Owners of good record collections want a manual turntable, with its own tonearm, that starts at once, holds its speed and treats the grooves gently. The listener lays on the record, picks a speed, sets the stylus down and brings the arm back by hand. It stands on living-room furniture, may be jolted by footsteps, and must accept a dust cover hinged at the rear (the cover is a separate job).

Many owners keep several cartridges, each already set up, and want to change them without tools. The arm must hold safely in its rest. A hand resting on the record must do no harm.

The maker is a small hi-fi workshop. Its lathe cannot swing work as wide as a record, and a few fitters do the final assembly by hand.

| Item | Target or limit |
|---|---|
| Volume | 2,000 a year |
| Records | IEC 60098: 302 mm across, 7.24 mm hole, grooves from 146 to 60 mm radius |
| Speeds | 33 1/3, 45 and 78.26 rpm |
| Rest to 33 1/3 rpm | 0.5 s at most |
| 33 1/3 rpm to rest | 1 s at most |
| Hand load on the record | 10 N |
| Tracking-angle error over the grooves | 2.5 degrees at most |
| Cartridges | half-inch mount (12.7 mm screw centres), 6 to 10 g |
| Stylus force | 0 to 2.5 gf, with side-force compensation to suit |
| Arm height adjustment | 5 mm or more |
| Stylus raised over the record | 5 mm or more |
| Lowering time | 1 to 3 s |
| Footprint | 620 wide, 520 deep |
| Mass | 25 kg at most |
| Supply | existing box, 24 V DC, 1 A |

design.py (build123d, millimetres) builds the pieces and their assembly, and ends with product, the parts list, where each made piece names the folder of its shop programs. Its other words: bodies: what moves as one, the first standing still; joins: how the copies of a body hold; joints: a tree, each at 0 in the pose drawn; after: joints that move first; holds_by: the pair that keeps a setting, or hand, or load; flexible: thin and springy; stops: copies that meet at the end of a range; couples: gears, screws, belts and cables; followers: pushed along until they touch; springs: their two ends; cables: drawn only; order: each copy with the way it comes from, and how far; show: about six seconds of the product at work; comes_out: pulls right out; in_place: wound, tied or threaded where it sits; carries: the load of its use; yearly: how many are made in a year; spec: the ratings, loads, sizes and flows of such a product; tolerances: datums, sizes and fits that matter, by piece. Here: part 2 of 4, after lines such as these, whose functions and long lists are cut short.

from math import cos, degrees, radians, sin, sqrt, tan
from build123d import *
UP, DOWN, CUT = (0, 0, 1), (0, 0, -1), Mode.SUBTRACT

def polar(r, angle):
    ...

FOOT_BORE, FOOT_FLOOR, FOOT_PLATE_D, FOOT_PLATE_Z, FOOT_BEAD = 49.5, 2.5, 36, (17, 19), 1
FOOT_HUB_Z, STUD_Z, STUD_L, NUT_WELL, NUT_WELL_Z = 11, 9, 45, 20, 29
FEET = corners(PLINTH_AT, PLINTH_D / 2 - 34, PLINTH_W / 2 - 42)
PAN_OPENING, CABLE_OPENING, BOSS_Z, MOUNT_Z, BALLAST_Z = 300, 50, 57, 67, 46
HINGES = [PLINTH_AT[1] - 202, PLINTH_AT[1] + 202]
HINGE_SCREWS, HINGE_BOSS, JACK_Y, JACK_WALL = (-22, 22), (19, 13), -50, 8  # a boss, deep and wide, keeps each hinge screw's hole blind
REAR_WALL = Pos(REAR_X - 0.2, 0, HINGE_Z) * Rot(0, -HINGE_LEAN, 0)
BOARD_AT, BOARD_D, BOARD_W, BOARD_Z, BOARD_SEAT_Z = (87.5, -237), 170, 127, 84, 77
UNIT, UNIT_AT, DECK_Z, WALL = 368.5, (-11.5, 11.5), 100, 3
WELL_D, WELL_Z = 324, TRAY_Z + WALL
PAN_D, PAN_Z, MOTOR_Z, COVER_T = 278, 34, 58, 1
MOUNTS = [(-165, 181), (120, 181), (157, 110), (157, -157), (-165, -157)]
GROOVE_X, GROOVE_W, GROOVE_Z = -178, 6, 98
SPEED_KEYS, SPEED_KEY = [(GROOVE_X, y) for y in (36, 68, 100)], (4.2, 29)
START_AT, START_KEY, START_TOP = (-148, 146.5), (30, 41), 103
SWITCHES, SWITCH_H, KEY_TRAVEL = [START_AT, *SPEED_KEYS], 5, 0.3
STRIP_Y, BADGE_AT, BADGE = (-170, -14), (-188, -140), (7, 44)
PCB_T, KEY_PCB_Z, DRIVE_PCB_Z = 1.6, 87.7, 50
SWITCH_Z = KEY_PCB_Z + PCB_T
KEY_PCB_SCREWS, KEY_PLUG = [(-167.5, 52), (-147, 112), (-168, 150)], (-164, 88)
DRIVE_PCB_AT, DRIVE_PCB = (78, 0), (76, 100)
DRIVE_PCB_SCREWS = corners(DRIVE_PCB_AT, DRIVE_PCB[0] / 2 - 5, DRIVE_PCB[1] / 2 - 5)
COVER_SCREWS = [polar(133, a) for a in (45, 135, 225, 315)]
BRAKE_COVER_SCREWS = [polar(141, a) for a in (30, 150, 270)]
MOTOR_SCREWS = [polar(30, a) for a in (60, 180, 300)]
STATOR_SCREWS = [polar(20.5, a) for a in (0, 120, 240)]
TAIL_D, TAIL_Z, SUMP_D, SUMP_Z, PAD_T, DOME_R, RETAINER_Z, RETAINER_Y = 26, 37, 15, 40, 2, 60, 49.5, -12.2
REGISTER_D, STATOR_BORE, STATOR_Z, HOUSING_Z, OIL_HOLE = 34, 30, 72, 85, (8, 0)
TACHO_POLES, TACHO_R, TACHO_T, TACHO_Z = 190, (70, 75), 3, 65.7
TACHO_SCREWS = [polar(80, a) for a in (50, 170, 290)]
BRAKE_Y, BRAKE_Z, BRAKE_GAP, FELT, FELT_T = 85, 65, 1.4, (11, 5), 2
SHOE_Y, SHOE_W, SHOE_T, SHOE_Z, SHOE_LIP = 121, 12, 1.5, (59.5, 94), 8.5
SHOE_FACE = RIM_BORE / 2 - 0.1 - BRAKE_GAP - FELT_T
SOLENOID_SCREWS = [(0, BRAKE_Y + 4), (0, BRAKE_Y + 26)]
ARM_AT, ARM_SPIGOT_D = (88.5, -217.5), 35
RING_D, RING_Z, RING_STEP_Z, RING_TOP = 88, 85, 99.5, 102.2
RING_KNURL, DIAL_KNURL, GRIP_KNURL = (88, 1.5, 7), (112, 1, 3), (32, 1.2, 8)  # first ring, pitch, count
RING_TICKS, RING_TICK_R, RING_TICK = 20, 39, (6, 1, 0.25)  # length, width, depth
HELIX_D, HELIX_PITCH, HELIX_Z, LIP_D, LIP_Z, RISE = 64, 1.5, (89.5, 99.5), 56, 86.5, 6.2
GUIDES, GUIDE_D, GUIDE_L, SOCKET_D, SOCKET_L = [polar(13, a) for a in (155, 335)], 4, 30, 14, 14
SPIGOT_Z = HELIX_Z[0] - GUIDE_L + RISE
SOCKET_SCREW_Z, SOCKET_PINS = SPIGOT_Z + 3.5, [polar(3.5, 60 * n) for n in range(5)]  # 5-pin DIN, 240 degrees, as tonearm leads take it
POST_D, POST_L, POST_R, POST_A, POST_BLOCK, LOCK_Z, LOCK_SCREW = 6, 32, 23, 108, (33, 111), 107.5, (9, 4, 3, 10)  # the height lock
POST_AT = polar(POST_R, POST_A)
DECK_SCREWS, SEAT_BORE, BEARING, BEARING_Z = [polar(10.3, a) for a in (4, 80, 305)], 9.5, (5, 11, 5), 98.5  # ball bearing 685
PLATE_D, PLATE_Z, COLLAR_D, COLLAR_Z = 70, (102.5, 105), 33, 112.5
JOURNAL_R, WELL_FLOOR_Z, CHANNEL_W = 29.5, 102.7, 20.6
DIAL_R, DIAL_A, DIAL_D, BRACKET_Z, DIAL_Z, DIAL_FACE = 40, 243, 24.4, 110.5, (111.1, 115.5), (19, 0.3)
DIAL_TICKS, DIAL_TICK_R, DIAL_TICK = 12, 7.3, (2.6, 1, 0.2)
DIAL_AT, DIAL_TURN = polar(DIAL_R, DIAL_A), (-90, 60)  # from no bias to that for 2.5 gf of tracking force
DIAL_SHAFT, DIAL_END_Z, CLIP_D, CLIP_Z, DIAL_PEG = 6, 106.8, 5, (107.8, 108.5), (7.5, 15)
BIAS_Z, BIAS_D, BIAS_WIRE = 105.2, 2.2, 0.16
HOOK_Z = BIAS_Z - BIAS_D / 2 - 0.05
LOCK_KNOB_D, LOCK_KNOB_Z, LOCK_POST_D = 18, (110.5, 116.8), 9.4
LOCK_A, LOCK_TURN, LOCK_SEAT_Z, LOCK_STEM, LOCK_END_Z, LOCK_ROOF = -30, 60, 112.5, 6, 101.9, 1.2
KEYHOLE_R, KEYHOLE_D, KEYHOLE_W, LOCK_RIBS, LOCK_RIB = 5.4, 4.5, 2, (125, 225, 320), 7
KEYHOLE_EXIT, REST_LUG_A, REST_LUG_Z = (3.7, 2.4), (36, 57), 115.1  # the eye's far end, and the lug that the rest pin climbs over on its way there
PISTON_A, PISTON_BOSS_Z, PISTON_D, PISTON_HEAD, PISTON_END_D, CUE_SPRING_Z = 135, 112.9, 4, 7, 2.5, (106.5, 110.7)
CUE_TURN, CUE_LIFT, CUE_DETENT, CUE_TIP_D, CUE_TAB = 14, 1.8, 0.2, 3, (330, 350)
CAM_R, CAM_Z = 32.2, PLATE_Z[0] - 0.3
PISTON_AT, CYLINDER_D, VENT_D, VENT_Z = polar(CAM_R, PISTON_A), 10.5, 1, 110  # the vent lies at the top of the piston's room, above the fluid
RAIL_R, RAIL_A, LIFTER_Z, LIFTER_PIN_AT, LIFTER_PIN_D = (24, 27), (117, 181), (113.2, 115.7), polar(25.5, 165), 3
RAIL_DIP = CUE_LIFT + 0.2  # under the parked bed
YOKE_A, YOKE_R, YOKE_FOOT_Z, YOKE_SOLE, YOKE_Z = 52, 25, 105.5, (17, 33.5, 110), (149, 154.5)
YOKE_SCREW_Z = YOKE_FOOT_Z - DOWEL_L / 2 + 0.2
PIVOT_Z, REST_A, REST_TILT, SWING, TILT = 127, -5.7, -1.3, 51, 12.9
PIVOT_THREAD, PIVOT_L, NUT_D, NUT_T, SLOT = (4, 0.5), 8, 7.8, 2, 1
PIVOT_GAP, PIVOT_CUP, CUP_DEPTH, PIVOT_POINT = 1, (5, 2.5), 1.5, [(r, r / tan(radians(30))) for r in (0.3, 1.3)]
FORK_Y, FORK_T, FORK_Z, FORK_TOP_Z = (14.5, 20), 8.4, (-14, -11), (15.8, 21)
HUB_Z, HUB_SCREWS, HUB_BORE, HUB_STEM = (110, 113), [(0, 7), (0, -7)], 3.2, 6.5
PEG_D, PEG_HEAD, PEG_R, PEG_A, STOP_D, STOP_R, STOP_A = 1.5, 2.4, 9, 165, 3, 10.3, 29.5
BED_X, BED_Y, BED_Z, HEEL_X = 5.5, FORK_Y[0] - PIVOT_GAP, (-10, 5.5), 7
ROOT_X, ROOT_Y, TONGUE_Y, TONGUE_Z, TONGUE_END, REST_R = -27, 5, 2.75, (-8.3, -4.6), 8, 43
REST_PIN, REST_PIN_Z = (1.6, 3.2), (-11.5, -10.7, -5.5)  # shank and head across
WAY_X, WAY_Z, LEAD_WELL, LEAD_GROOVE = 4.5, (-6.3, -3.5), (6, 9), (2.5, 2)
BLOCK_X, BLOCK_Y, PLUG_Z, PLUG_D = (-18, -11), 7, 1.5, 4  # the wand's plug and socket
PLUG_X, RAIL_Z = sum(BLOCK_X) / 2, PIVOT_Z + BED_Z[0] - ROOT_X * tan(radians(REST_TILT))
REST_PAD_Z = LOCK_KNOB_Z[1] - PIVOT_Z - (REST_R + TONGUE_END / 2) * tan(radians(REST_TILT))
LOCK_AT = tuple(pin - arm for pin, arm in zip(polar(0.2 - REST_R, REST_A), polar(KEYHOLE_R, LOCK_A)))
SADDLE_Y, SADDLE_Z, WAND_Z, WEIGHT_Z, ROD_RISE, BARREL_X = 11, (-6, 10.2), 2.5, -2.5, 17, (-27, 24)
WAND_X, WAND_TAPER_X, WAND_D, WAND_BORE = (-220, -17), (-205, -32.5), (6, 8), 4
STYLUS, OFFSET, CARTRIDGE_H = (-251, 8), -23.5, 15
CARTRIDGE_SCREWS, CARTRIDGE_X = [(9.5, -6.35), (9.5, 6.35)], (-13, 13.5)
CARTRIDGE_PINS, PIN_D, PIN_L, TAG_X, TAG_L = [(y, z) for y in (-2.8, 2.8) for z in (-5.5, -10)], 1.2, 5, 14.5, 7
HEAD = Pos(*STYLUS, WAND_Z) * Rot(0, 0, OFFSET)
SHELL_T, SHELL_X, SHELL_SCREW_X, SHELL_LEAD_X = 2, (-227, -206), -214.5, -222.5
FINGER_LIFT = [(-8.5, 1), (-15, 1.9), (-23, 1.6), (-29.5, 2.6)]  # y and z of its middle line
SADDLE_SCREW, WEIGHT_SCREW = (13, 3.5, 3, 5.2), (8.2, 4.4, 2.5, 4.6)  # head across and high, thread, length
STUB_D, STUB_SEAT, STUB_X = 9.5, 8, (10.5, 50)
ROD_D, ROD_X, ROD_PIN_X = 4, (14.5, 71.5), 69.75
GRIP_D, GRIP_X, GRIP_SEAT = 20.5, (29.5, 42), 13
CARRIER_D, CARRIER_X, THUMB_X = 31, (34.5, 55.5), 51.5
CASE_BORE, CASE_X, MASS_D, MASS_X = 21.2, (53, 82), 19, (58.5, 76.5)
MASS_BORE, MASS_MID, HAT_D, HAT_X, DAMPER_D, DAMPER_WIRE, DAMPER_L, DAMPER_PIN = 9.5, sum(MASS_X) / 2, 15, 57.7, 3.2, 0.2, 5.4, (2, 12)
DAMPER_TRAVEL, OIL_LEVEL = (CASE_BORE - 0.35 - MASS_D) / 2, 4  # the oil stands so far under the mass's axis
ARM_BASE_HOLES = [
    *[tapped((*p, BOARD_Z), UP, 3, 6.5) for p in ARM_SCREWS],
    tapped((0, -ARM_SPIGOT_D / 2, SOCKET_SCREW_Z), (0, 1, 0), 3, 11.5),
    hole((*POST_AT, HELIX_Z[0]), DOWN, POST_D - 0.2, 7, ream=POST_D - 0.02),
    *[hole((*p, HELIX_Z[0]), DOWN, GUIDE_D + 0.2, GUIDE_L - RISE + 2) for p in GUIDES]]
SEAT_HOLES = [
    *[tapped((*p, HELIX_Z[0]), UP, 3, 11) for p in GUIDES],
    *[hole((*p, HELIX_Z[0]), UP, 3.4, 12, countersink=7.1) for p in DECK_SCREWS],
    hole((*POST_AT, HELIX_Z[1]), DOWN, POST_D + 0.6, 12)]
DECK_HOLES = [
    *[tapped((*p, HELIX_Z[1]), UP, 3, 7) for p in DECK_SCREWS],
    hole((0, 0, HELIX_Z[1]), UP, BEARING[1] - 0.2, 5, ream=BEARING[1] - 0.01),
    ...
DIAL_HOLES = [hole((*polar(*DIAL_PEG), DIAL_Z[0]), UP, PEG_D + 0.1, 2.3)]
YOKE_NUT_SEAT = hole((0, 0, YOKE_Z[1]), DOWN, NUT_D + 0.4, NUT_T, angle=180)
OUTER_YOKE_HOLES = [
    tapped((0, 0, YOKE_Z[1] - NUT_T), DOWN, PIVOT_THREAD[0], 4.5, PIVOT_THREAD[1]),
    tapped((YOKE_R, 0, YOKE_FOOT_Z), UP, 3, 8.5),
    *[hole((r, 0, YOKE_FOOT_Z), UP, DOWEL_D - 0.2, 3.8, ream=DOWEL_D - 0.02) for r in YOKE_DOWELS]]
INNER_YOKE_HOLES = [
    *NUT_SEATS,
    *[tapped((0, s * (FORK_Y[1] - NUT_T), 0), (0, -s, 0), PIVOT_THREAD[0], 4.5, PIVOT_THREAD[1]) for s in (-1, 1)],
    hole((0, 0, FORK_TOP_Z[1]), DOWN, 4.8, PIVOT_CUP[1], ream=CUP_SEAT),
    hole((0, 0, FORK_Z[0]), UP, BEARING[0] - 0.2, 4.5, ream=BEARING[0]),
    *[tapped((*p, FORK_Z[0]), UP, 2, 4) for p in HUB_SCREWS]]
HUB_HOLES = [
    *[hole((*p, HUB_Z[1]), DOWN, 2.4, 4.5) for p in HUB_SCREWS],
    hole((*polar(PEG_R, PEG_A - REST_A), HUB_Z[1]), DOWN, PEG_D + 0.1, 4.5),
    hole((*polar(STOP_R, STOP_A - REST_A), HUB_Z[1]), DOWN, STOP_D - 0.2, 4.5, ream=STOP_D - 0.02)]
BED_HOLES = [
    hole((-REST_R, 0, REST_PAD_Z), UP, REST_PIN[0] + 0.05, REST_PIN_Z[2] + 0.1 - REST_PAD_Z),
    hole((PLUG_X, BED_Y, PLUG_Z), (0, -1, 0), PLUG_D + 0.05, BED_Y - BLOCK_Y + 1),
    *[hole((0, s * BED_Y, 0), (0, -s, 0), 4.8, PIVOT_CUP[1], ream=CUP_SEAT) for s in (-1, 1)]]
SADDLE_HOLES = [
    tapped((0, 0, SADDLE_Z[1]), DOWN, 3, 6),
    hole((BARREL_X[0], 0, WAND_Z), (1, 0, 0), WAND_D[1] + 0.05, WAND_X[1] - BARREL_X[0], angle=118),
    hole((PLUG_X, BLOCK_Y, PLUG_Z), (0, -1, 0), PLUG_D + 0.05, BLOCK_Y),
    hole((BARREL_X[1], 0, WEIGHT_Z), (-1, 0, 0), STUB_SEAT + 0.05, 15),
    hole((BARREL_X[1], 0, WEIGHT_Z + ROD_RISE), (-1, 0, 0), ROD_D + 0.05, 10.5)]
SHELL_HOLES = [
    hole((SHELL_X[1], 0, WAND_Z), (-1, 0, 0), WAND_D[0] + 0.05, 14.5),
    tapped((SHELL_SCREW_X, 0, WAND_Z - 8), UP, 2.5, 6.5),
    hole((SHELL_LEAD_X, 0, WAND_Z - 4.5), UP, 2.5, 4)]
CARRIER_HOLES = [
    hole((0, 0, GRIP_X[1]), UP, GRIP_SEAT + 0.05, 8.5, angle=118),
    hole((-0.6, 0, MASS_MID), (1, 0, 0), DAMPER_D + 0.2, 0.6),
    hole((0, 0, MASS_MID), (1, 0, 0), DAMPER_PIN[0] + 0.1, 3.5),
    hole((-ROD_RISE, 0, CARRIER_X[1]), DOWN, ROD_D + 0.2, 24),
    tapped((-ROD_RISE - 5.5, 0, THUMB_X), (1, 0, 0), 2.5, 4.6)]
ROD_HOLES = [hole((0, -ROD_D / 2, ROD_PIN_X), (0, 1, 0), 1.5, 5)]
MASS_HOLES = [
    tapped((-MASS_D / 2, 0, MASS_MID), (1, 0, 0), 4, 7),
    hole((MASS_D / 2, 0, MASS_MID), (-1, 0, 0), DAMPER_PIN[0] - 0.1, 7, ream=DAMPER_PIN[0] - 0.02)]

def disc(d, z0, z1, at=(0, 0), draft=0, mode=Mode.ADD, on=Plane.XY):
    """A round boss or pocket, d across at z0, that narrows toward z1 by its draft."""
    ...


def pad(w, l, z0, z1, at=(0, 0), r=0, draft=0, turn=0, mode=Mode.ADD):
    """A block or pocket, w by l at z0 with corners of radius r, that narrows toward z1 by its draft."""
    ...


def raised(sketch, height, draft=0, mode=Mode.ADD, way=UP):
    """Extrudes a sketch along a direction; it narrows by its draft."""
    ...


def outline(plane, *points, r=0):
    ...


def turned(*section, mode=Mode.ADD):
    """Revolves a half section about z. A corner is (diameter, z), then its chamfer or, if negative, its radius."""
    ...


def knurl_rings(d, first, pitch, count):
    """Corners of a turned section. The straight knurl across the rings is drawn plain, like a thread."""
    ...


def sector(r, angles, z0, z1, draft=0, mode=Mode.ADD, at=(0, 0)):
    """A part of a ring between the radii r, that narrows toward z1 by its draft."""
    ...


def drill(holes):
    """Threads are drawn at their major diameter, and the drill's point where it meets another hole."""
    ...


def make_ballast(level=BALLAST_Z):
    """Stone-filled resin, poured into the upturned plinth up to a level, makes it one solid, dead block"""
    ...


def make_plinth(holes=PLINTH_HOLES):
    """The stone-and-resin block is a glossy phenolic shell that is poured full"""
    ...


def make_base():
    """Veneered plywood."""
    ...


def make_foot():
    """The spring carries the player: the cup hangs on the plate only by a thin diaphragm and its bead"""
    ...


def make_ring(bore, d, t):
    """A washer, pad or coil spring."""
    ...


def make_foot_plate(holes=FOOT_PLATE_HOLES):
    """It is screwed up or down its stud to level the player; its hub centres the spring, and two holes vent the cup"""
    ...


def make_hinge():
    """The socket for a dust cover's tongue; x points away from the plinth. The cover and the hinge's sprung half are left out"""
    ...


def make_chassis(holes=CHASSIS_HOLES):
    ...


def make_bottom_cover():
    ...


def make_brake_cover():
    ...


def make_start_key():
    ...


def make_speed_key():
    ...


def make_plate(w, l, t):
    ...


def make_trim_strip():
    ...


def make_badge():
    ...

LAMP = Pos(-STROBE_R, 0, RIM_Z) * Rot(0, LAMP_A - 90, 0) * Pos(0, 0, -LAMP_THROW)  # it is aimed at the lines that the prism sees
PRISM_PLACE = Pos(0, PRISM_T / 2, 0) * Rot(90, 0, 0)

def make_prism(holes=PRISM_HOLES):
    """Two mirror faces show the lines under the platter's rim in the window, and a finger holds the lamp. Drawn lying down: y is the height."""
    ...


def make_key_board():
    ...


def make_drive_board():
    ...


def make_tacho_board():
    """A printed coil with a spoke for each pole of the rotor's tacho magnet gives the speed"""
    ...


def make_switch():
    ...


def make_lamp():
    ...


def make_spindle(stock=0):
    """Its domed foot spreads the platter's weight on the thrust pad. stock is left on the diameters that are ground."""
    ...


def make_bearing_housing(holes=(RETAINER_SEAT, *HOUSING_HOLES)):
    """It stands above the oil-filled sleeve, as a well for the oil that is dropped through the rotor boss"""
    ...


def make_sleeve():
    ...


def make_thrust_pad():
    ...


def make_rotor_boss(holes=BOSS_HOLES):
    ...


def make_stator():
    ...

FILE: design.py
def make_solenoid():
    with BuildPart() as p:
        pad(16, 30, MOTOR_Z, 2 * BRAKE_Z - MOTOR_Z, (0, BRAKE_Y + 15))
        disc(6.05, -BRAKE_Y - 10, -BRAKE_Y - 30, (0, BRAKE_Z), mode=CUT, on=Plane.XZ)
        for at in SOLENOID_SCREWS:
            disc(3, MOTOR_Z, MOTOR_Z + 3.6, at, mode=CUT)
    return p.part


def make_plunger():
    with BuildPart() as p:
        disc(6, 0, SHOE_Y - BRAKE_Y - 10)
        disc(3, 0, 6, mode=CUT)
    return p.part

def make_brake_shoe():
    """A strip bent twice, with an inside radius of its thickness"""
    t, (foot, top) = SHOE_T, SHOE_Z
    with BuildPart() as p:
        with BuildSketch(Plane.YZ.offset(-SHOE_W / 2)) as s:
            Polygon((SHOE_Y, foot), (SHOE_Y + t, foot), (SHOE_Y + t, top - t), (SHOE_FACE - t, top - t), (SHOE_FACE - t, top - SHOE_LIP),
                    (SHOE_FACE, top - SHOE_LIP), (SHOE_FACE, top), (SHOE_Y, top), align=None)
            fillet(s.vertices().group_by(Axis.Y)[-2], t)
            fillet(s.vertices().group_by(Axis.Y)[-1], 2 * t)
        extrude(amount=SHOE_W, dir=(1, 0, 0))
        disc(3.4, -SHOE_Y, -SHOE_Y - t, (0, BRAKE_Z), mode=CUT, on=Plane.XZ)
    return p.part


def make_brake_felt():
    return make_plate(*FELT, FELT_T)


def make_arm_base(holes=ARM_BASE_HOLES):
    """Its flange holds the height ring down by the lip"""
    flange = HELIX_D - 1.3 * HELIX_PITCH
    with BuildPart() as p:
        turned((SOCKET_D, SPIGOT_Z, 0.3), (ARM_SPIGOT_D, SPIGOT_Z, 0.5), (ARM_SPIGOT_D, BOARD_Z), (LIP_D - 0.15, BOARD_Z, 0.3), (LIP_D - 0.15, LIP_Z + 0.15),
               (flange, LIP_Z + 0.15), (flange, HELIX_Z[0], 0.3), (SOCKET_D, HELIX_Z[0]))
        drill(holes)
    return p.part


def make_ring_washer():
    return make_ring(LIP_D + 0.3, PLATE_D, RING_Z - BOARD_Z)  # it lies on the wooden insert alone


def make_height_ring(ticks=RING_TICKS):
    """Turned by its knurl, it screws the arm up and down."""
    floor, relief = HELIX_Z[1] - 0.2, HELIX_D + 0.6
    with BuildPart() as p:
        turned((LIP_D, RING_Z, 0.3), (RING_D, RING_Z, 1), *knurl_rings(RING_D, *RING_KNURL), (RING_D, RING_STEP_Z, 0.4), (84.5, RING_STEP_Z),
               (84.5, RING_STEP_Z + 0.8), (79.5, RING_TOP), (77, RING_TOP), (77, floor), (HELIX_D, floor, 0.3), (HELIX_D, HELIX_Z[0]),
               (relief, HELIX_Z[0]), (relief, LIP_Z), (LIP_D, LIP_Z))
        if ticks:
            with BuildSketch(Plane.XY.offset(RING_TOP)):
                with PolarLocations(RING_TICK_R, ticks):
                    Rectangle(*RING_TICK[:2])
            extrude(amount=-RING_TICK[2], mode=CUT)
    return p.part


def make_seat(holes=SEAT_HOLES):
    """The lower pivot's bearing is held by the deck alone and stands on the floor of this recess; three countersunk screws centre the deck"""
    (low, top), recess = HELIX_Z, BEARING[1] + 3
    with BuildPart() as p:
        turned((SEAT_BORE, low), (HELIX_D, low, 1), (HELIX_D, top, 0.4), (recess, top), (recess, BEARING_Z), (SEAT_BORE, BEARING_Z))
        drill(holes)
    return p.part


def make_guide_screw():
    with BuildPart() as p:
        turned((0, -5.5), (3, -5.5, 0.3), (3, 0), (GUIDE_D, 0), (GUIDE_D, GUIDE_L), (7, GUIDE_L), (7, GUIDE_L + 3, 0.3), (0, GUIDE_L + 3))
    return p.part


def make_socket():
    """The lead's plug goes up into its shell, onto five pins"""
    with BuildPart() as p:
        turned((SOCKET_D - 1.6, 0), (SOCKET_D - 0.15, 0), (SOCKET_D - 0.15, SOCKET_L), (0, SOCKET_L), (0, 9), (SOCKET_D - 1.6, 9))
        for at in SOCKET_PINS:
            disc(1.5, 9, 1.5, at)
    return p.part


def make_channel():
    """The room under the dial's bracket, in which the anti-skate spring lies"""
    half = CHANNEL_W / 2
    with BuildPart() as p:
        with BuildSketch(Plane.XY.offset(HELIX_Z[1]).rotated((0, 0, DIAL_A))) as s:
            with BuildLine():
                Polyline((DIAL_R, half), (9, half), (9, -half), (DIAL_R, -half))
                ThreePointArc((DIAL_R, -half), (DIAL_R + half, 0), (DIAL_R, half))
            make_face()
        raised(s.sketch, CLIP_Z[1] - HELIX_Z[1], 2)
    return p.part

def make_deck(holes=DECK_HOLES):
    (low, top), foot, (reach, block), (peg_r, peg_a) = PLATE_Z, HELIX_Z[1], POST_BLOCK, DIAL_PEG
    with BuildPart() as p:
        disc(PLATE_D, low, top)
        with BuildSketch(Plane.XY.offset(low)) as s:
            SlotCenterPoint(Vector(LOCK_AT) * 0.8, LOCK_AT, 12)
        raised(s.sketch, top - low)
        disc(LOCK_POST_D, top, LOCK_SEAT_Z, LOCK_AT, draft=1.5)
        disc(COLLAR_D, top, COLLAR_Z, draft=2)
        with BuildSketch(Plane.XY.offset(low)) as s:
            SlotCenterPoint(polar((DIAL_R + 10) / 2, DIAL_A), DIAL_AT, DIAL_D + 0.6)
        raised(s.sketch, BRACKET_Z - low, 2)
        pad(3, 0.8, BRACKET_Z, BRACKET_Z - 0.2, polar(DIAL_R - DIAL_D / 2 - 2, DIAL_A), turn=DIAL_A, mode=CUT)  # the dial's index
        pad(18.5, 12, top, YOKE_FOOT_Z, polar(YOKE_R, YOKE_A), r=2, turn=YOKE_A)
        # The cue lever's journal, the piston's cylinder and the height lock's block
        disc(2 * JOURNAL_R, low, foot)
        disc(CYLINDER_D, low, PISTON_BOSS_Z, PISTON_AT, draft=1.5)
        pad(reach - 14, 11, top, block, polar(reach / 2 + 7, POST_A), r=2, draft=2, turn=POST_A)
        disc(COLLAR_D - 4.6, COLLAR_Z, WELL_FLOOR_Z, draft=2, mode=CUT)
        # Screw bosses, and the stops of the arm, the lock knob, the cue lever and the dial
        for at in DECK_SCREWS:
            disc(6.4, WELL_FLOOR_Z, top + 0.5, at, draft=2)
        for start in (STOP_A + 8, STOP_A - SWING - 8 - 15):
            sector((9.2, COLLAR_D / 2 - 1.5), (start, start + 15), WELL_FLOOR_Z, HUB_Z[0] - 0.4, 1)
        sector((3.2, 4.4), (LOCK_A + LOCK_RIBS[0] + LOCK_RIB, LOCK_A + LOCK_RIBS[1] - LOCK_RIB - LOCK_TURN), LOCK_SEAT_Z, LOCK_SEAT_Z + 1.5, at=LOCK_AT)
        sector((3.2, 4.4), [LOCK_A + a for a in REST_LUG_A], LOCK_SEAT_Z, REST_LUG_Z, at=LOCK_AT)  # it keeps the lowered arm in its rest
        sector((JOURNAL_R - 4, JOURNAL_R + 1), (CUE_TAB[0], CUE_TAB[1] + CUE_TURN), foot, low, mode=CUT)
        ends = [DIAL_A - 90 + peg_a + turn + side * degrees(PEG_D / 2 / peg_r) for turn, side in zip(DIAL_TURN, (-1, 1))]
        sector((peg_r - 1.4, peg_r + 1.4), ends, CLIP_Z[1], BRACKET_Z, mode=CUT, at=DIAL_AT)
        # Room for the anti-skate spring, the window through which it is hooked on from below, and cored holes
        add(make_channel(), mode=CUT)
        sector((7.4, 12.6), (PEG_A - 18, DIAL_A - 15), foot, WELL_FLOOR_Z, 3, CUT)
        for d, z0, z1, at in ((BEARING[1] - 0.8, foot, WELL_FLOOR_Z, (0, 0)), (6.4, foot, YOKE_SCREW_Z, polar(YOKE_R, YOKE_A)), (PISTON_HEAD + 1, foot, low, PISTON_AT),
                              (PISTON_HEAD - 0.5, low, CUE_SPRING_Z[1], PISTON_AT), (POST_D - 0.7, foot, block - 2, POST_AT), (LOCK_STEM - 0.7, low, LOCK_SEAT_Z - 2, LOCK_AT)):
            disc(d, z0, z1, at, draft=2, mode=CUT)
        drill(holes)
    return p.part


def make_cue_lever():
    """A ring under the deck carries the paddle and, out of sight, the ramp that raises the piston and the notch that keeps it up."""
    low, arm, bore, post = HELIX_Z[1], PLATE_Z[1] + 0.1, 2 * JOURNAL_R + 0.4, (195.5, 207.5)
    notch = sqrt(CUE_DETENT * (CUE_TIP_D - CUE_DETENT))
    with BuildPart() as p:
        turned((bore, low), (PLATE_D - 0.4, low), (PLATE_D - 0.4, CAM_Z), (bore, CAM_Z))
        sector((JOURNAL_R - 3, JOURNAL_R + 1), CUE_TAB, low, CAM_Z)
        sector((JOURNAL_R + 2, 38.1), post, low, CAM_Z)
        sector((35.4, 38.1), post, CAM_Z, arm)
        raised(outline(Plane.XY.offset(arm), *[polar(35.7, a) for a in (*post[::-1], 186)], polar(38.4, 186), (-54.5, -17), (-54, -21), (-35, -19.8)), 3.8, 1)
        raised(outline(Plane.XY.offset(arm), (-52, -19.5), (-54, -16.8), (-71.5, -29.5), (-69.5, -32), (-61, -24.5), r=0.6), 8, 1)
        for a, section in ((PISTON_A, [(2.2, 0), (2, -CUE_LIFT), (-0.4, -CUE_LIFT), (-6.2, 0)]), (PISTON_A - CUE_TURN, [(notch, 0), (0.3, -0.4), (-0.3, -0.4), (-notch, 0)])):
            across = Plane((*polar(JOURNAL_R - 2, a), CAM_Z), x_dir=(*polar(1, a + 90), 0), z_dir=(*polar(1, a), 0))
            raised(outline(across, *section), 8, mode=CUT, way=across.z_dir)
    return p.part


def make_lifter():
    """The rail picks the bed up anywhere over the record; when down, it lets the stylus reach the record at any height of the arm. A pin keeps it from turning."""
    (low, top), floor, parked = LIFTER_Z, RAIL_Z - RAIL_DIP, Plane.YZ.rotated((0, 0, REST_A))
    with BuildPart() as p:
        sector(RAIL_R, RAIL_A, low, RAIL_Z, 1)
        # Raised, it stays clear of the parked bed, which may be locked; the bed climbs a ramp as it swings out of its rest
        raised(outline(parked, (-ROOT_Y, floor), (ROOT_Y, floor), (ROOT_Y + RAIL_DIP, RAIL_Z), (-ROOT_Y, RAIL_Z)), ROOT_X - 1, mode=CUT, way=parked.z_dir)
        disc(7.5, low, top, PISTON_AT, draft=2)
        pad(6, 5, low, top - 0.3, polar(RAIL_R[1] + 1.5, PISTON_A), draft=2, turn=PISTON_A)
        disc(PISTON_END_D + 0.1, low, top, PISTON_AT, mode=CUT)
        disc(LIFTER_PIN_D - 0.02, low, HELIX_Z[1] + 1, LIFTER_PIN_AT, draft=0.5)
    return p.part


def make_piston():
    """Its round tip rides on the cam. Head and stem guide it; the vented room between them stores 0.01 mL of 300,000 cSt silicone fluid, whose film round the long head slows its fall"""
    d, head, tip, under = PISTON_D - 0.04, PISTON_HEAD - 0.06, CAM_Z - CUE_LIFT, CAM_Z + 0.5
    with BuildPart() as p:
        turned((0, tip), (CUE_TIP_D, tip, 0.05 - CUE_TIP_D / 2), (CUE_TIP_D, under), (head, under, 0.2), (head, CUE_SPRING_Z[0], 0.2), (d, CUE_SPRING_Z[0]),
               (d, LIFTER_Z[0], 0.2), (PISTON_END_D, LIFTER_Z[0]), (PISTON_END_D, LIFTER_Z[1], 0.2), (0, LIFTER_Z[1]))
    return p.part


def make_dial(ticks=DIAL_TICKS, holes=DIAL_HOLES):
    """Sets the anti-skate force, half a gram of tracking force a tick; its rim is knurled."""
    (low, top), shaft, face, groove = DIAL_Z, DIAL_SHAFT - 0.05, DIAL_Z[1] - DIAL_FACE[1], (CLIP_Z[0], CLIP_Z[1] + 0.05)
    with BuildPart() as p:
        turned((0, DIAL_END_Z), (shaft, DIAL_END_Z, 0.2), (shaft, groove[0]), (CLIP_D, groove[0]), (CLIP_D, groove[1]), (shaft, groove[1]), (shaft, low),
               (DIAL_D, low, 0.3), *knurl_rings(DIAL_D, *DIAL_KNURL), (DIAL_D, top, 0.6), (DIAL_FACE[0], top), (DIAL_FACE[0], face), (0, face))
        if ticks:
            with BuildSketch(Plane.XY.offset(face)):
                with PolarLocations(DIAL_TICK_R, ticks):
                    SlotOverall(*DIAL_TICK[:2])
            extrude(amount=-DIAL_TICK[2], mode=CUT)
        drill(holes)
    return p.part


def make_clip():
    with BuildPart() as p:
        add(make_ring(CLIP_D, 11, CLIP_Z[1] - CLIP_Z[0]))
        pad(6, CLIP_D - 0.8, 0, 1, (3, 0), mode=CUT)
    return p.part


def make_bias_peg():
    """One in the hub and one in the dial take the anti-skate spring; the head keeps the hook on"""
    with BuildPart() as p:
        turned((0, HOOK_Z - 1), (PEG_HEAD, HOOK_Z - 1), (PEG_HEAD, HOOK_Z), (PEG_D, HOOK_Z), (PEG_D, HUB_Z[1], 0.2), (0, HUB_Z[1]))
    return p.part


def make_rest_pin():
    """The lock knob's keyhole catches its head"""
    (d, head), (low, neck, top) = REST_PIN, REST_PIN_Z
    with BuildPart() as p:
        turned((0, low), (head, low), (head, neck, 0.2), (d, neck), (d, top, 0.2), (0, top))
    return p.part


def make_lock_knob():
    """The arm rest. Drawn open: the rest pin stands in the keyhole's long eye, which it leaves as the bed climbs the raised lifter; a turn brings the slot over its head."""
    (low, top), roof = LOCK_KNOB_Z, LOCK_KNOB_Z[1] - LOCK_ROOF
    with BuildPart() as p:
        turned((LOCK_KNOB_D, low), (LOCK_KNOB_D - 0.3, top, -0.6), (0, top), (0, roof), (LOCK_KNOB_D - 2.6, roof), (LOCK_KNOB_D - 2.4, low))
        with Locations((0, 0, (low + top) / 2)), PolarLocations(LOCK_KNOB_D / 2 + 0.35, 24, 7.5):
            Cone(0.6, 0.75, top - low, mode=CUT)
        # Stem, ribs and keyhole
        disc(LOCK_STEM - 0.1, roof, LOCK_END_Z, draft=0.5)
        disc(2.4, LOCK_END_Z, LOCK_SEAT_Z, draft=0.5, mode=CUT)
        for a in LOCK_RIBS:
            sector((2.5, LOCK_KNOB_D / 2 - 1), (a - LOCK_RIB, a + LOCK_RIB), LOCK_SEAT_Z, roof)
        with BuildSketch(Plane.XY.offset(roof)):
            SlotArc(CenterArc((0, 0), KEYHOLE_R, 0, LOCK_TURN), KEYHOLE_W)
            SlotArc(Edge.make_line((KEYHOLE_R, 0), KEYHOLE_EXIT), KEYHOLE_D)
        extrude(amount=LOCK_ROOF, dir=UP, mode=CUT)
    return p.part


def make_outer_yoke(holes=(YOKE_NUT_SEAT, *OUTER_YOKE_HOLES), stock=0):
    """Two dowels line its pivot up with the deck's bearing. stock is left on the sole, which is milled."""
    (low, top), (toe, heel, instep), inner, outer, sole = YOKE_Z, YOKE_SOLE, YOKE_R - 3, YOKE_R + 3, YOKE_FOOT_Z - 0.5
    with BuildSketch(Plane.XZ) as side:
        Polygon((-7, low), (inner, low), (inner, instep + 3), (toe, instep), (toe, sole), (heel, sole), (heel, instep - 1.5), (outer, instep + 4), (outer, top), (-7, top), align=None)
        fillet(side.vertices().sort_by_distance((inner, low, 0))[0], 2.5)
    with BuildPart() as drafted:
        for way in (-1, 1):
            raised(side.sketch, 7 * way, 1, way=(0, 1, 0))
    with BuildPart() as p:
        pad(heel + 1, 10, YOKE_FOOT_Z - 2 * stock, top, (heel / 2 + 0.5, 0))
        disc(11.8, low, top)
        add(drafted.part, mode=Mode.INTERSECT)
        disc(2.2, sole, instep + 4, (YOKE_R, 0), draft=1, mode=CUT)
        drill(holes)
    return p.part


def make_inner_yoke(holes=INNER_YOKE_HOLES):
    (inner, outer), (foot, sill), (soffit, top) = FORK_Y, FORK_Z, FORK_TOP_Z

    def side(near, tip):
        return (-outer, foot), (outer, foot), (outer, top), (tip, top), (tip, soffit), (inner, soffit), (inner, sill), (-inner, sill), (-inner, near), (-outer, near)

    with BuildPart() as drafted:
        for way in (-1, 1):
            raised(outline(Plane.YZ, *side(7, -7)), 7 * way, 1, way=(1, 0, 0))
    with BuildPart() as p:
        raised(outline(Plane.YZ.offset(-FORK_T / 2), *side(0, 0)), FORK_T, way=(1, 0, 0))
        disc(11.6, soffit, top)
        for way in (-1, 1):
            disc(10.8, way * inner, way * outer, on=Plane.XZ)
        add(drafted.part, mode=Mode.INTERSECT)
        drill(holes)
    return p.part


def make_yoke_hub(holes=HUB_HOLES):
    """Its hollow stem is the lower pivot: the leads hang down it, on the axis."""
    (low, top), spigot, shoulder = HUB_Z, BEARING[0] - 0.03, BEARING_Z + BEARING[2]
    with BuildPart() as p:
        turned((HUB_BORE, BEARING_Z), (spigot, BEARING_Z, 0.3), (spigot, shoulder), (HUB_STEM, shoulder), (HUB_STEM, low), (27, low), (27, low + 1.5, 0.3),
               (25.5, low + 1.5), (25.5, top, 0.3), (spigot, top), (spigot, top + 2.5, 0.3), (HUB_BORE, top + 2.5))
        drill(holes)
    return p.part


def make_pivot_screw(stock=0):
    """A 60 degree point with its apex at z = 0; stock is left on it for grinding."""
    d, (tip, root) = PIVOT_THREAD[0], [(2 * (r + stock), z) for r, z in PIVOT_POINT]
    with BuildPart() as p:
        turned((0, tip[1]), tip, root, (d - 1, root[1]), (d, root[1] + 0.5), (d, PIVOT_L, 0.3), (0, PIVOT_L))
        if not stock:
            pad(SLOT, d + 1, PIVOT_L, PIVOT_L - 1, mode=CUT)
    return p.part


def make_pivot_nut(slotted=True):
    with BuildPart() as p:
        turned((PIVOT_THREAD[0], 0), (NUT_D, 0), (NUT_D, NUT_T, 0.2), (PIVOT_THREAD[0], NUT_T))
        if slotted:
            pad(NUT_D + 1, SLOT, NUT_T, NUT_T - 0.4, mode=CUT)
    return p.part


def make_pivot_cup():
    """A cup bearing with five balls, its mouth at z = 0"""
    (d, h), depth = PIVOT_CUP, CUP_DEPTH
    with BuildPart() as p:
        turned((0, -h), (d, -h, 0.3), (d, 0), (2 * (depth + 0.03) * tan(radians(30)), 0), (0, -depth - 0.03))
    return p.part


def bed_plan():
    with BuildSketch(Plane.XY.offset(BED_Z[0])) as s:
        tongue = [(ROOT_X + 1, ROOT_Y), (ROOT_X - 3, TONGUE_Y), (-REST_R, TONGUE_Y)]
        Polygon((HEEL_X, -BED_Y), (HEEL_X, BED_Y), (BLOCK_X[0], BED_Y), (BLOCK_X[0], ROOT_Y), *tongue, *[(x, -y) for x, y in tongue[::-1]],
                (-BED_X, -ROOT_Y), (-BED_X, -BED_Y), align=None)
        with Locations((-REST_R, 0)):
            Circle(TONGUE_END / 2)
        fillet(s.vertices().filter_by(lambda v: abs(v.Y) < ROOT_Y + 0.1 and -REST_R < v.X and abs(v.X - tongue[0][0]) > 0.1), 3)
    return s.sketch


def make_bed(holes=BED_HOLES):
    """The saddle slides along its beam, hooked in two grooves; the lifter picks it up by its tongue, whose end lies on the arm rest, and its heel ends the tilt."""
    (low, top), (front, rear), (width, depth) = BED_Z, BLOCK_X, LEAD_GROOVE
    with BuildPart() as p:
        raised(bed_plan(), TONGUE_Z[1] - low)
        pad(30, 12, low, REST_PAD_Z, (ROOT_X - 15, 0), mode=CUT)
        pad(12, 12, low, TONGUE_Z[0], (ROOT_X - 6, 0), mode=CUT)
        pad(2 * BED_X, 2 * BED_Y, low, top)
        pad(rear - front, BED_Y - BLOCK_Y, low, top, (PLUG_X, (BED_Y + BLOCK_Y) / 2))
        for x0, x1 in ((rear, -WAY_X), (WAY_X, HEEL_X)):
            pad(x1 - x0, 2 * BED_Y, *WAY_Z, ((x0 + x1) / 2, 0), mode=CUT)
        # The leads run under it, and loop up to the tilt axis in a well
        disc(LEAD_WELL[0], low, low + LEAD_WELL[1], mode=CUT)
        with BuildSketch(Plane.XY.offset(low)):
            SlotCenterPoint((PLUG_X * 0.6, BED_Y * 0.6), (0, 0), width)
        extrude(amount=depth, mode=CUT)
        drill(holes)
    return p.part


def make_saddle(holes=SADDLE_HOLES, stock=0):
    """It slides off the bed sideways, over the yoke's near post, with wand and counterweight. stock is left on the top and in the T-slot, which are milled."""
    (low, top), (front, rear), rod, mouth, roof = SADDLE_Z, BARREL_X, WEIGHT_Z + ROD_RISE, WAY_X + 0.1, BED_Z[1] + 0.15
    with BuildPart() as p:
        for half, points in ((SADDLE_Y, [(-9.5, low), (9.5, low), (9.5, 6), (5, top + 0.6), (-5, top + 0.6), (-9.5, 6)]),
                             (3.3, [(8, 0), (rear, 0), (rear, rod + 3.6), (12, rod + 3.6), (8, 11)]),
                             (1, [(front + 0.5, 7), (-7.2, 7), (-7.2, 13.6), (front + 0.5, 8.9)])):
            for way in (-1, 1):
                raised(outline(Plane.XZ, *points), way * half, 1.5, way=(0, 1, 0))
        disc(12.4, front, -8, (0, WAND_Z), on=Plane.YZ)
        disc(14, 8, rear, (0, WEIGHT_Z), on=Plane.YZ)
        disc(14, 8, 7.8, (0, WEIGHT_Z), draft=88, on=Plane.YZ)
        disc(PLUG_D + 3.2, 0, -BLOCK_Y, (PLUG_X, PLUG_Z), draft=1.5, on=Plane.XZ)
        disc(7.4, front, front + 17, (0, WAND_Z), draft=2, mode=CUT, on=Plane.YZ)
        disc(7.4, rear, rear - 14, (0, WEIGHT_Z), draft=2, mode=CUT, on=Plane.YZ)
        if stock:
            for way in (-1, 1):
                raised(outline(Plane.XZ, *[(x * (mouth - stock), z) for x, z in ((-1, low - 1), (1, low - 1), (1, roof - stock), (-1, roof - stock))]),
                       way * SADDLE_Y, -1.5, CUT, (0, 1, 0))
        else:
            pad(2 * mouth, 3 * SADDLE_Y, low, roof, mode=CUT)
            pad(2 * BED_X + 0.1, 3 * SADDLE_Y, WAY_Z[1], roof, mode=CUT)
            pad(14, 3 * SADDLE_Y, top, top + 1, mode=CUT)
        drill(holes)
    return p.part


def make_wand_plug():
    """Its shell is the earth contact; z = 0 is the face that meets the socket"""
    with BuildPart() as p:
        turned((0, -4), (PLUG_D, -4), (PLUG_D, 0), (PLUG_D - 1, 0), (PLUG_D - 1, 4.5, 0.3), (0, 4.5))
    return p.part


def make_wand_socket():
    with BuildPart() as p:
        disc(PLUG_D, 0, BED_Y - BLOCK_Y)
        disc(PLUG_D - 0.95, 0, 4.7, mode=CUT)
    return p.part


def make_thumbscrew(head_d, head_h, d, length):
    """Its head is knurled."""
    with BuildPart() as p:
        turned((0, -length), (d, -length, 0.3), (d, -1), (d - 0.7, -1), (d - 0.7, 0), (head_d, 0, 0.3), (head_d, head_h, 0.5), (0, head_h))
    return p.part


def make_lock_screw():
    """It clamps the deck to the post that stands in the arm base, at any height"""
    return make_thumbscrew(*LOCK_SCREW)


def make_saddle_screw():
    return make_thumbscrew(*SADDLE_SCREW)


def make_weight_screw():
    return make_thumbscrew(*WEIGHT_SCREW)

def make_wand():
    """Drawn along z. The taper is turned on a plain tube, thick enough to leave 1 mm of wall at the tip"""
    with BuildPart() as p:
        turned((WAND_BORE, WAND_X[0]), (WAND_D[0], WAND_X[0]), (WAND_D[0], WAND_TAPER_X[0]), (WAND_D[1], WAND_TAPER_X[1]), (WAND_D[1], WAND_X[1]), (WAND_BORE, WAND_X[1]))
    return p.part


def make_nose_cone():
    with BuildPart() as p:
        turned((WAND_D[1] + 0.05, WAND_TAPER_X[1]), (9.8, WAND_TAPER_X[1]), (12.2, BARREL_X[0]), (WAND_D[1] + 0.05, BARREL_X[0]))
    return p.part


def finger_lift(lower, upper, half):
    """A strip that follows the finger lift's middle line, between two heights above it."""
    with BuildPart() as p:
        with BuildSketch(Plane.YZ.offset(CARTRIDGE_SCREWS[0][0] - half)):
            with BuildLine():
                sides = [Spline(*[(y, z + rise) for y, z in FINGER_LIFT]) for rise in (lower, upper)]
                for end in (0, 1):
                    Line(sides[0] @ end, sides[1] @ end)
            make_face()
        extrude(amount=2 * half, dir=(1, 0, 0))
    return HEAD * p.part


def make_headshell(holes=SHELL_HOLES):
    (front, rear), z = SHELL_X, WAND_Z
    plan = [tuple((HEAD * Pos(x, y)).position)[:2] for x, y in ((18, 9.5), (2, 9.5), (-3.5, 5), (-3.5, -5), (2, -9.5), (17, -9.5))]
    with BuildPart() as p:
        raised(outline(Plane.XY.offset(z), *plan, (front + 3, -3.8), (front + 3, 3.8), r=1.5), SHELL_T)
        disc(9, front, rear, (0, z), on=Plane.YZ)
        chamfer(p.edges().filter_by(GeomType.CIRCLE).sort_by(Axis.X)[-1], 0.7)
        loft([outline(Plane.XY.offset(z + SHELL_T), (rear - 2, -2.4), (rear - 2, 2.4), (front - 14, 6), (front - 14, 1)),
              outline(Plane.XY.offset(z + 5), (rear - 3, -1.6), (rear - 3, 1.6), (front - 1, 2.4), (front - 1, 0.4))], ruled=True)  # the spine
        loft([outline(Plane.XY.offset(z - 3.3), *[(SHELL_SCREW_X + i * 6.5, j * 2.4) for i, j in ((-1, -1), (1, -1), (1, 1), (-1, 1))]),
              outline(Plane.XY.offset(z - 8), *[(SHELL_SCREW_X + i * 3.5, j * 2.2) for i, j in ((-1, -1), (1, -1), (1, 1), (-1, 1))])], ruled=True)  # the screw's lug
        add(finger_lift(-0.9, 0.9, 1.8))
        disc(WAND_D[0] - 0.4, rear, front + 2.5, (0, z), draft=1, mode=CUT, on=Plane.YZ)
        with BuildSketch(Plane(HEAD)):
            with Locations(*[(x - 1.5, y) for x, y in CARTRIDGE_SCREWS]):
                SlotOverall(11, 2.8)
        extrude(amount=SHELL_T + 1, mode=CUT)
        drill(holes)
    return p.part


def make_cartridge():
    """Its mounting face is z = 0. The stylus is a rigid cone on the z axis, without its cantilever"""
    front, rear = CARTRIDGE_X
    side = [(front, 4.5), (front + 7.5, 9), (rear - 1.5, 9), (rear, 6.5)]
    with BuildPart() as p:
        raised(outline(Plane.XY, *[(x, -y) for x, y in side], *side[::-1]), -CARTRIDGE_H)
        raised(outline(Plane.XZ.offset(-10), (front - 1, -12.5), (front - 1, -16), (0, -16)), 20, mode=CUT, way=(0, -1, 0))
        disc(1.2, -CARTRIDGE_H, -CARTRIDGE_H - 1.5, draft=18)
        for at in CARTRIDGE_PINS:
            disc(PIN_D, rear, rear + PIN_L, at, on=Plane.YZ)
        for at in CARTRIDGE_SCREWS:
            disc(2.5, 0, -6, at, mode=CUT)
    return p.part


def make_stub():
    with BuildPart() as p:
        turned((0, STUB_X[0]), (STUB_SEAT, STUB_X[0], 0.4), (STUB_SEAT, BARREL_X[1]), (STUB_D - 0.1, BARREL_X[1]), (STUB_D - 0.1, STUB_X[1], 0.5), (0, STUB_X[1]))
    return p.part


def make_weight_rod(holes=ROD_HOLES):
    with BuildPart() as p:
        disc(ROD_D, *ROD_X)
        drill(holes)
    return p.part


def make_weight_grip():
    """The knurled collar by which the counterweight is slid; it is of brass, and a part of the weight that balances the wand."""
    end = GRIP_X[1] + 8
    with BuildPart() as p:
        turned((STUB_D, GRIP_X[0], 0.3), (GRIP_D, GRIP_X[0], 1.8), *knurl_rings(GRIP_D, *GRIP_KNURL), (GRIP_D, GRIP_X[1], 0.8),
               (GRIP_SEAT, GRIP_X[1]), (GRIP_SEAT, end, 0.3), (STUB_D, end))
    return p.part


def make_weight_carrier(holes=CARRIER_HOLES):
    """A hat over the stub's end shuts the case, and a finger on it carries the damper's spring"""
    (front, rear), neck, rod = CARRIER_X, GRIP_X[1], (-ROD_RISE, 0)
    with BuildPart() as p:
        turned((GRIP_SEAT - 0.6, neck), (17.6, neck), (18, neck + 4.5), (CARRIER_D, THUMB_X), (CARRIER_D - 0.3, rear), (CASE_BORE + 4.5, rear),
               (CASE_BORE + 4.4, CASE_X[0] - 0.3), (HAT_D, CASE_X[0] - 0.3), (HAT_D - 0.3, HAT_X), (0, HAT_X), (0, HAT_X - 1.7), (GRIP_SEAT - 2, HAT_X - 1.7))
        pad(3, 5.4, HAT_X, MASS_MID + 3, (0.7, 0), draft=1)
        for end in (front, rear):
            disc(7.8, THUMB_X, end, rod, draft=1.2)
        pad(9, 4, THUMB_X, neck + 2.5, (-12, 0), draft=2)
        disc(7, -ROD_RISE, -ROD_RISE - 5.5, (0, THUMB_X), draft=2, on=Plane.YZ)
        disc(3.6, rear, rear - 10, rod, draft=2, mode=CUT)
        drill(holes)
    return p.part


def make_weight(holes=MASS_HOLES):
    """The dynamic damper's mass: it floats on its spring, tuned to 10 Hz and guided by a pin, and dips into the oil in the case."""
    with BuildPart() as p:
        turned((MASS_BORE, MASS_X[0]), (MASS_D, MASS_X[0], 0.3), (MASS_D, MASS_X[1], 0.3), (MASS_BORE, MASS_X[1]))
        drill(holes)
    return p.part


def make_weight_case():
    (front, rear), rim, end = CASE_X, CARRIER_X[1], MASS_X[1] + 0.8
    with BuildPart() as p:
        turned((CASE_BORE + 0.15, front), (CASE_BORE + 4.3, front), (CASE_BORE + 4.35, rim), (29.4, rim), (29.2, rim + 4.5), (25, rim + 4.5), (24.5, end + 2, -1.5), (12, end + 2),
               (11.8, rear, 0.4), (0, rear), (0, rear - 2), (7.8, rear - 2), (8, end), (CASE_BORE - 0.35, end))
        for a in range(30, 360, 60):
            pad(3.4, 2.6, rim + 4.5, end + 1, polar(12.9, a), r=0.8, draft=0.8, turn=a)
    return p.part


def make_damper_oil():
    """A millilitre of 20 cSt silicone oil; squeezed out from under the mass, it gives a fifth of critical damping.
    It wets the mass up to its level; the part that the mass pushes aside as it sinks is left undrawn"""
    with BuildPart() as p:
        disc(CASE_BORE + 1, CASE_X[0], MASS_X[1] + 1)
        add(make_weight_case(), mode=CUT)
        disc(HAT_D, CASE_X[0], HAT_X, mode=CUT)
        disc(MASS_D, *MASS_X, (DAMPER_TRAVEL, 0), mode=CUT)
        split(bisect_by=Plane.YZ.offset(OIL_LEVEL))
    return p.part


def screw(kind, d, length):
    """A standard screw: its head bears on z = 0, or lies flush with it, and its shank points to -z."""
    head, high = {"ISO4762": {2: (3.8, 2), 3: (5.5, 3), 5: (8.5, 5)}, "ISO7045": {3: (5.6, 2.4), 4: (8, 3.1), 5: (9.5, 3.7)},
                  "ISO7380": {2.5: (4.7, 1.4)}, "ISO10642": {3: (6.72, 0)}, "WOOD": {3: (6, 0)}, "TAPPING": {2.9: (5.5, 2.4)},
                  "ISO4026": {d: (d, 0)}}[kind][d]
    with BuildPart() as p:
        disc(d, 0, -length)
        if high:
            disc(head, 0, high)
            chamfer(p.edges().sort_by(Axis.Z)[-1], high * (0.1 if kind == "ISO4762" else 0.45))
        elif head > d:
            disc(head, 0, (d - head) / 2, draft=45)
        else:
            chamfer(p.edges().sort_by(Axis.Z)[0], 0.12 * d)
        with BuildSketch(Plane.XY.offset(high)):
            RegularPolygon(d * (0.4 if head > d else 0.25), 6, major_radius=False)
        extrude(amount=-d * 0.35, mode=CUT)
    return p.part


def make_jack():
    with BuildPart() as p:
        turned((5.6, 2), (10, 2), (10, 0), (8, 0), (8, -8), (6.5, -8), (6.5, -13), (0, -13), (0, -7), (5.6, -7))
    return p.part


def make_stud():
    with BuildPart() as p:
        turned((0, 0), (6, 0), (6, -STUD_L, 0.6), (0, -STUD_L))
    return p.part


def make_foot_nut():
    with BuildPart() as p:
        with BuildSketch():
            RegularPolygon(5, 6, major_radius=False)
            Circle(3, mode=CUT)
        extrude(amount=5.2)
    return p.part


def make_earth_tag():
    with BuildPart() as p:
        pad(15, 7, 0, 0.4, (4, 0), r=3.4)
        Hole(1.6)
    return p.part


def under(at, z):
    """The place of a screw that goes in from below."""
    return Pos(*at, z) * Rot(180, 0, 0)


def toward(at, way):
    return Plane(at, z_dir=way).location


ARM = Pos(*ARM_AT, 0)
SWUNG = ARM * Pos(0, 0, PIVOT_Z) * Rot(0, 0, REST_A)
TILTED = SWUNG * Rot(0, REST_TILT, 0)
ON_WAND, ON_WEIGHT = (TILTED * Pos(0, 0, z) * Rot(0, 90, 0) for z in (WAND_Z, WEIGHT_Z))
DIAL, KNOB = ARM * Pos(*DIAL_AT) * Rot(0, 0, DIAL_A - 90), ARM * Pos(*LOCK_AT) * Rot(0, 0, LOCK_A)
YOKE, LOCK = ARM * Rot(0, 0, YOKE_A), ARM * toward((*POST_AT, LOCK_Z), (*polar(1, POST_A), 0))
PLUG, JACK = TILTED * toward((PLUG_X, BLOCK_Y, PLUG_Z), (0, 1, 0)), REAR_WALL * toward((0, JACK_Y, 0), (1, 0, 0))
DAMPER, EARTH = ON_WEIGHT * toward((0, 0, MASS_MID), (-1, 0, 0)), under(COVER_SCREWS[3], PAN_Z - COVER_T)
PEGS = [ARM * Pos(*polar(PEG_R, PEG_A)), DIAL * Pos(*polar(*DIAL_PEG))]
BIAS_WAY = PEGS[1].position - PEGS[0].position
BIAS_L, BIAS_START = round(BIAS_WAY.length - PEG_D, 2), PEGS[0].position + Vector(0, 0, BIAS_Z) + BIAS_WAY.normalized() * PEG_D / 2
FOOT_SPRING_L, CUE_SPRING_L = FOOT_PLATE_Z[0] - FOOT_FLOOR, CUE_SPRING_Z[1] - CUE_SPRING_Z[0]
# Each pointed pivot's place: at the mouth of its cup, looking toward its screw
PIVOTS = [SWUNG * Pos(0, 0, FORK_TOP_Z[1]), *[SWUNG * toward((0, s * BED_Y, 0), (0, s, 0)) for s in (-1, 1)]]

if __name__ == "__main__":
    foot, foot_plate, foot_spring, hinge, speed_key, switch = make_foot(), make_foot_plate(), make_ring(14, 18, FOOT_SPRING_L), make_hinge(), make_speed_key(), make_switch()
    pivot_screw, pivot_nut, pivot_cup, guide, peg = make_pivot_screw(), make_pivot_nut(), make_pivot_cup(), make_guide_screw(), make_bias_peg()
    m3x6, m3x8, m4x10 = screw("ISO7045", 3, 6), screw("ISO7045", 3, 8), screw("ISO7045", 4, 10)
    hinge_places = [REAR_WALL * Pos(0, y) for y in HINGES]
    assembly = Compound(children=[
        Pos() * make_plinth(),  # Plinth-1
        Pos() * make_ballast(),  # Ballast-1
        Pos() * make_base(),  # Base-1
        *[Pos(*at) * foot for at in FEET],  # Foot
        *[Pos(*at) * foot_plate for at in FEET],  # Foot plate
        *[Pos(*at, FOOT_FLOOR) * foot_spring for at in FEET],  # Foot spring
        *[Pos(*at, STUD_Z + STUD_L) * make_stud() for at in FEET],  # Foot stud
        *[under(at, NUT_WELL_Z) * make_ring(6.4, 12, 1.6) for at in FEET],  # Foot washer
        *[under(at, NUT_WELL_Z - 1.6) * make_foot_nut() for at in FEET],  # Foot nut
        *[place * hinge for place in hinge_places],  # Cover hinge
        *[place * toward((3, y, 0), (1, 0, 0)) * screw("ISO7045", 5, 14) for place in hinge_places for y in HINGE_SCREWS],  # Hinge screw
        Pos() * make_chassis(),  # Chassis-1
        *[under(at, MOUNT_Z) * make_ring(5.3, 10, 1) for at in MOUNTS],  # Mount washer
        *[under(at, MOUNT_Z - 1) * screw("ISO4762", 5, 25) for at in MOUNTS],  # Mount screw
        Pos(0, 0, PAN_Z - COVER_T) * make_bottom_cover(),  # Bottom cover-1
        *[under(at, PAN_Z - COVER_T) * m3x8 for at in COVER_SCREWS[:3]],  # Cover screw
        EARTH * make_earth_tag(),  # Earth tag-1
        EARTH * Pos(0, 0, 0.4) * m3x8,  # Earth screw-1
        JACK * make_jack(),  # Power socket-1
        Pos(0, 0, WELL_Z) * make_brake_cover(),  # Brake cover-1
        *[Pos(*at, WELL_Z + COVER_T) * m3x6 for at in BRAKE_COVER_SCREWS],  # Brake cover screw
        Pos(*START_AT) * make_start_key(),  # Start key-1
        *[Pos(*at) * speed_key for at in SPEED_KEYS],  # Speed key
        Pos(GROOVE_X, sum(STRIP_Y) / 2, GROOVE_Z) * make_trim_strip(),  # Trim strip-1
        Pos(*BADGE_AT, DECK_Z) * make_badge(),  # Badge-1
        PRISM_PLACE * make_prism(),  # Strobe prism-1
        LAMP * make_lamp(),  # Strobe lamp-1
        Pos(0, 0, KEY_PCB_Z) * make_key_board(),  # Key board-1
        *[Pos(*at, SWITCH_Z) * switch for at in SWITCHES],  # Switch
        *[Pos(*at, SWITCH_Z + 2) * make_ring(0, 3.5, SWITCH_H - 2) for at in SWITCHES],  # Switch button
        under((0, 0), DRIVE_PCB_Z) * make_drive_board(),  # Drive board-1
        under(DRIVE_PCB_AT, DRIVE_PCB_Z - PCB_T) * make_plate(10, 9, 4.4),  # Clamp diode-1
        *[under(at, KEY_PCB_Z) * m3x6 for at in KEY_PCB_SCREWS],  # Key board screw
        *[under(at, DRIVE_PCB_Z - PCB_T) * m3x8 for at in DRIVE_PCB_SCREWS],  # Drive board screw
        Pos(0, 0, TACHO_Z) * make_tacho_board(),  # Tacho board-1
        *[Pos(*at, TACHO_Z + PCB_T) * m3x8 for at in TACHO_SCREWS],  # Tacho screw
        Pos() * make_bearing_housing(),  # Bearing housing-1
        *[under(at, MOTOR_Z - WALL) * m4x10 for at in MOTOR_SCREWS],  # Motor screw
        Pos() * make_sleeve(),  # Sleeve-1
        Pos(0, 0, SUMP_Z) * make_thrust_pad(),  # Thrust pad-1
        toward((0, RETAINER_Y, RETAINER_Z), (0, -1, 0)) * make_ring(3.2, 7, 0.5),  # Sealing washer-1
        toward((0, RETAINER_Y - 0.5, RETAINER_Z), (0, -1, 0)) * screw("ISO4762", 3, 8),  # Retaining screw-1
        Pos() * make_stator(),  # Stator-1
        *[Pos(*at, STATOR_Z + 6) * screw("ISO4762", 3, 12) for at in STATOR_SCREWS],  # Stator screw
        Pos() * make_spindle(),  # Spindle-1
        Pos() * make_rotor_boss(),  # Rotor boss-1
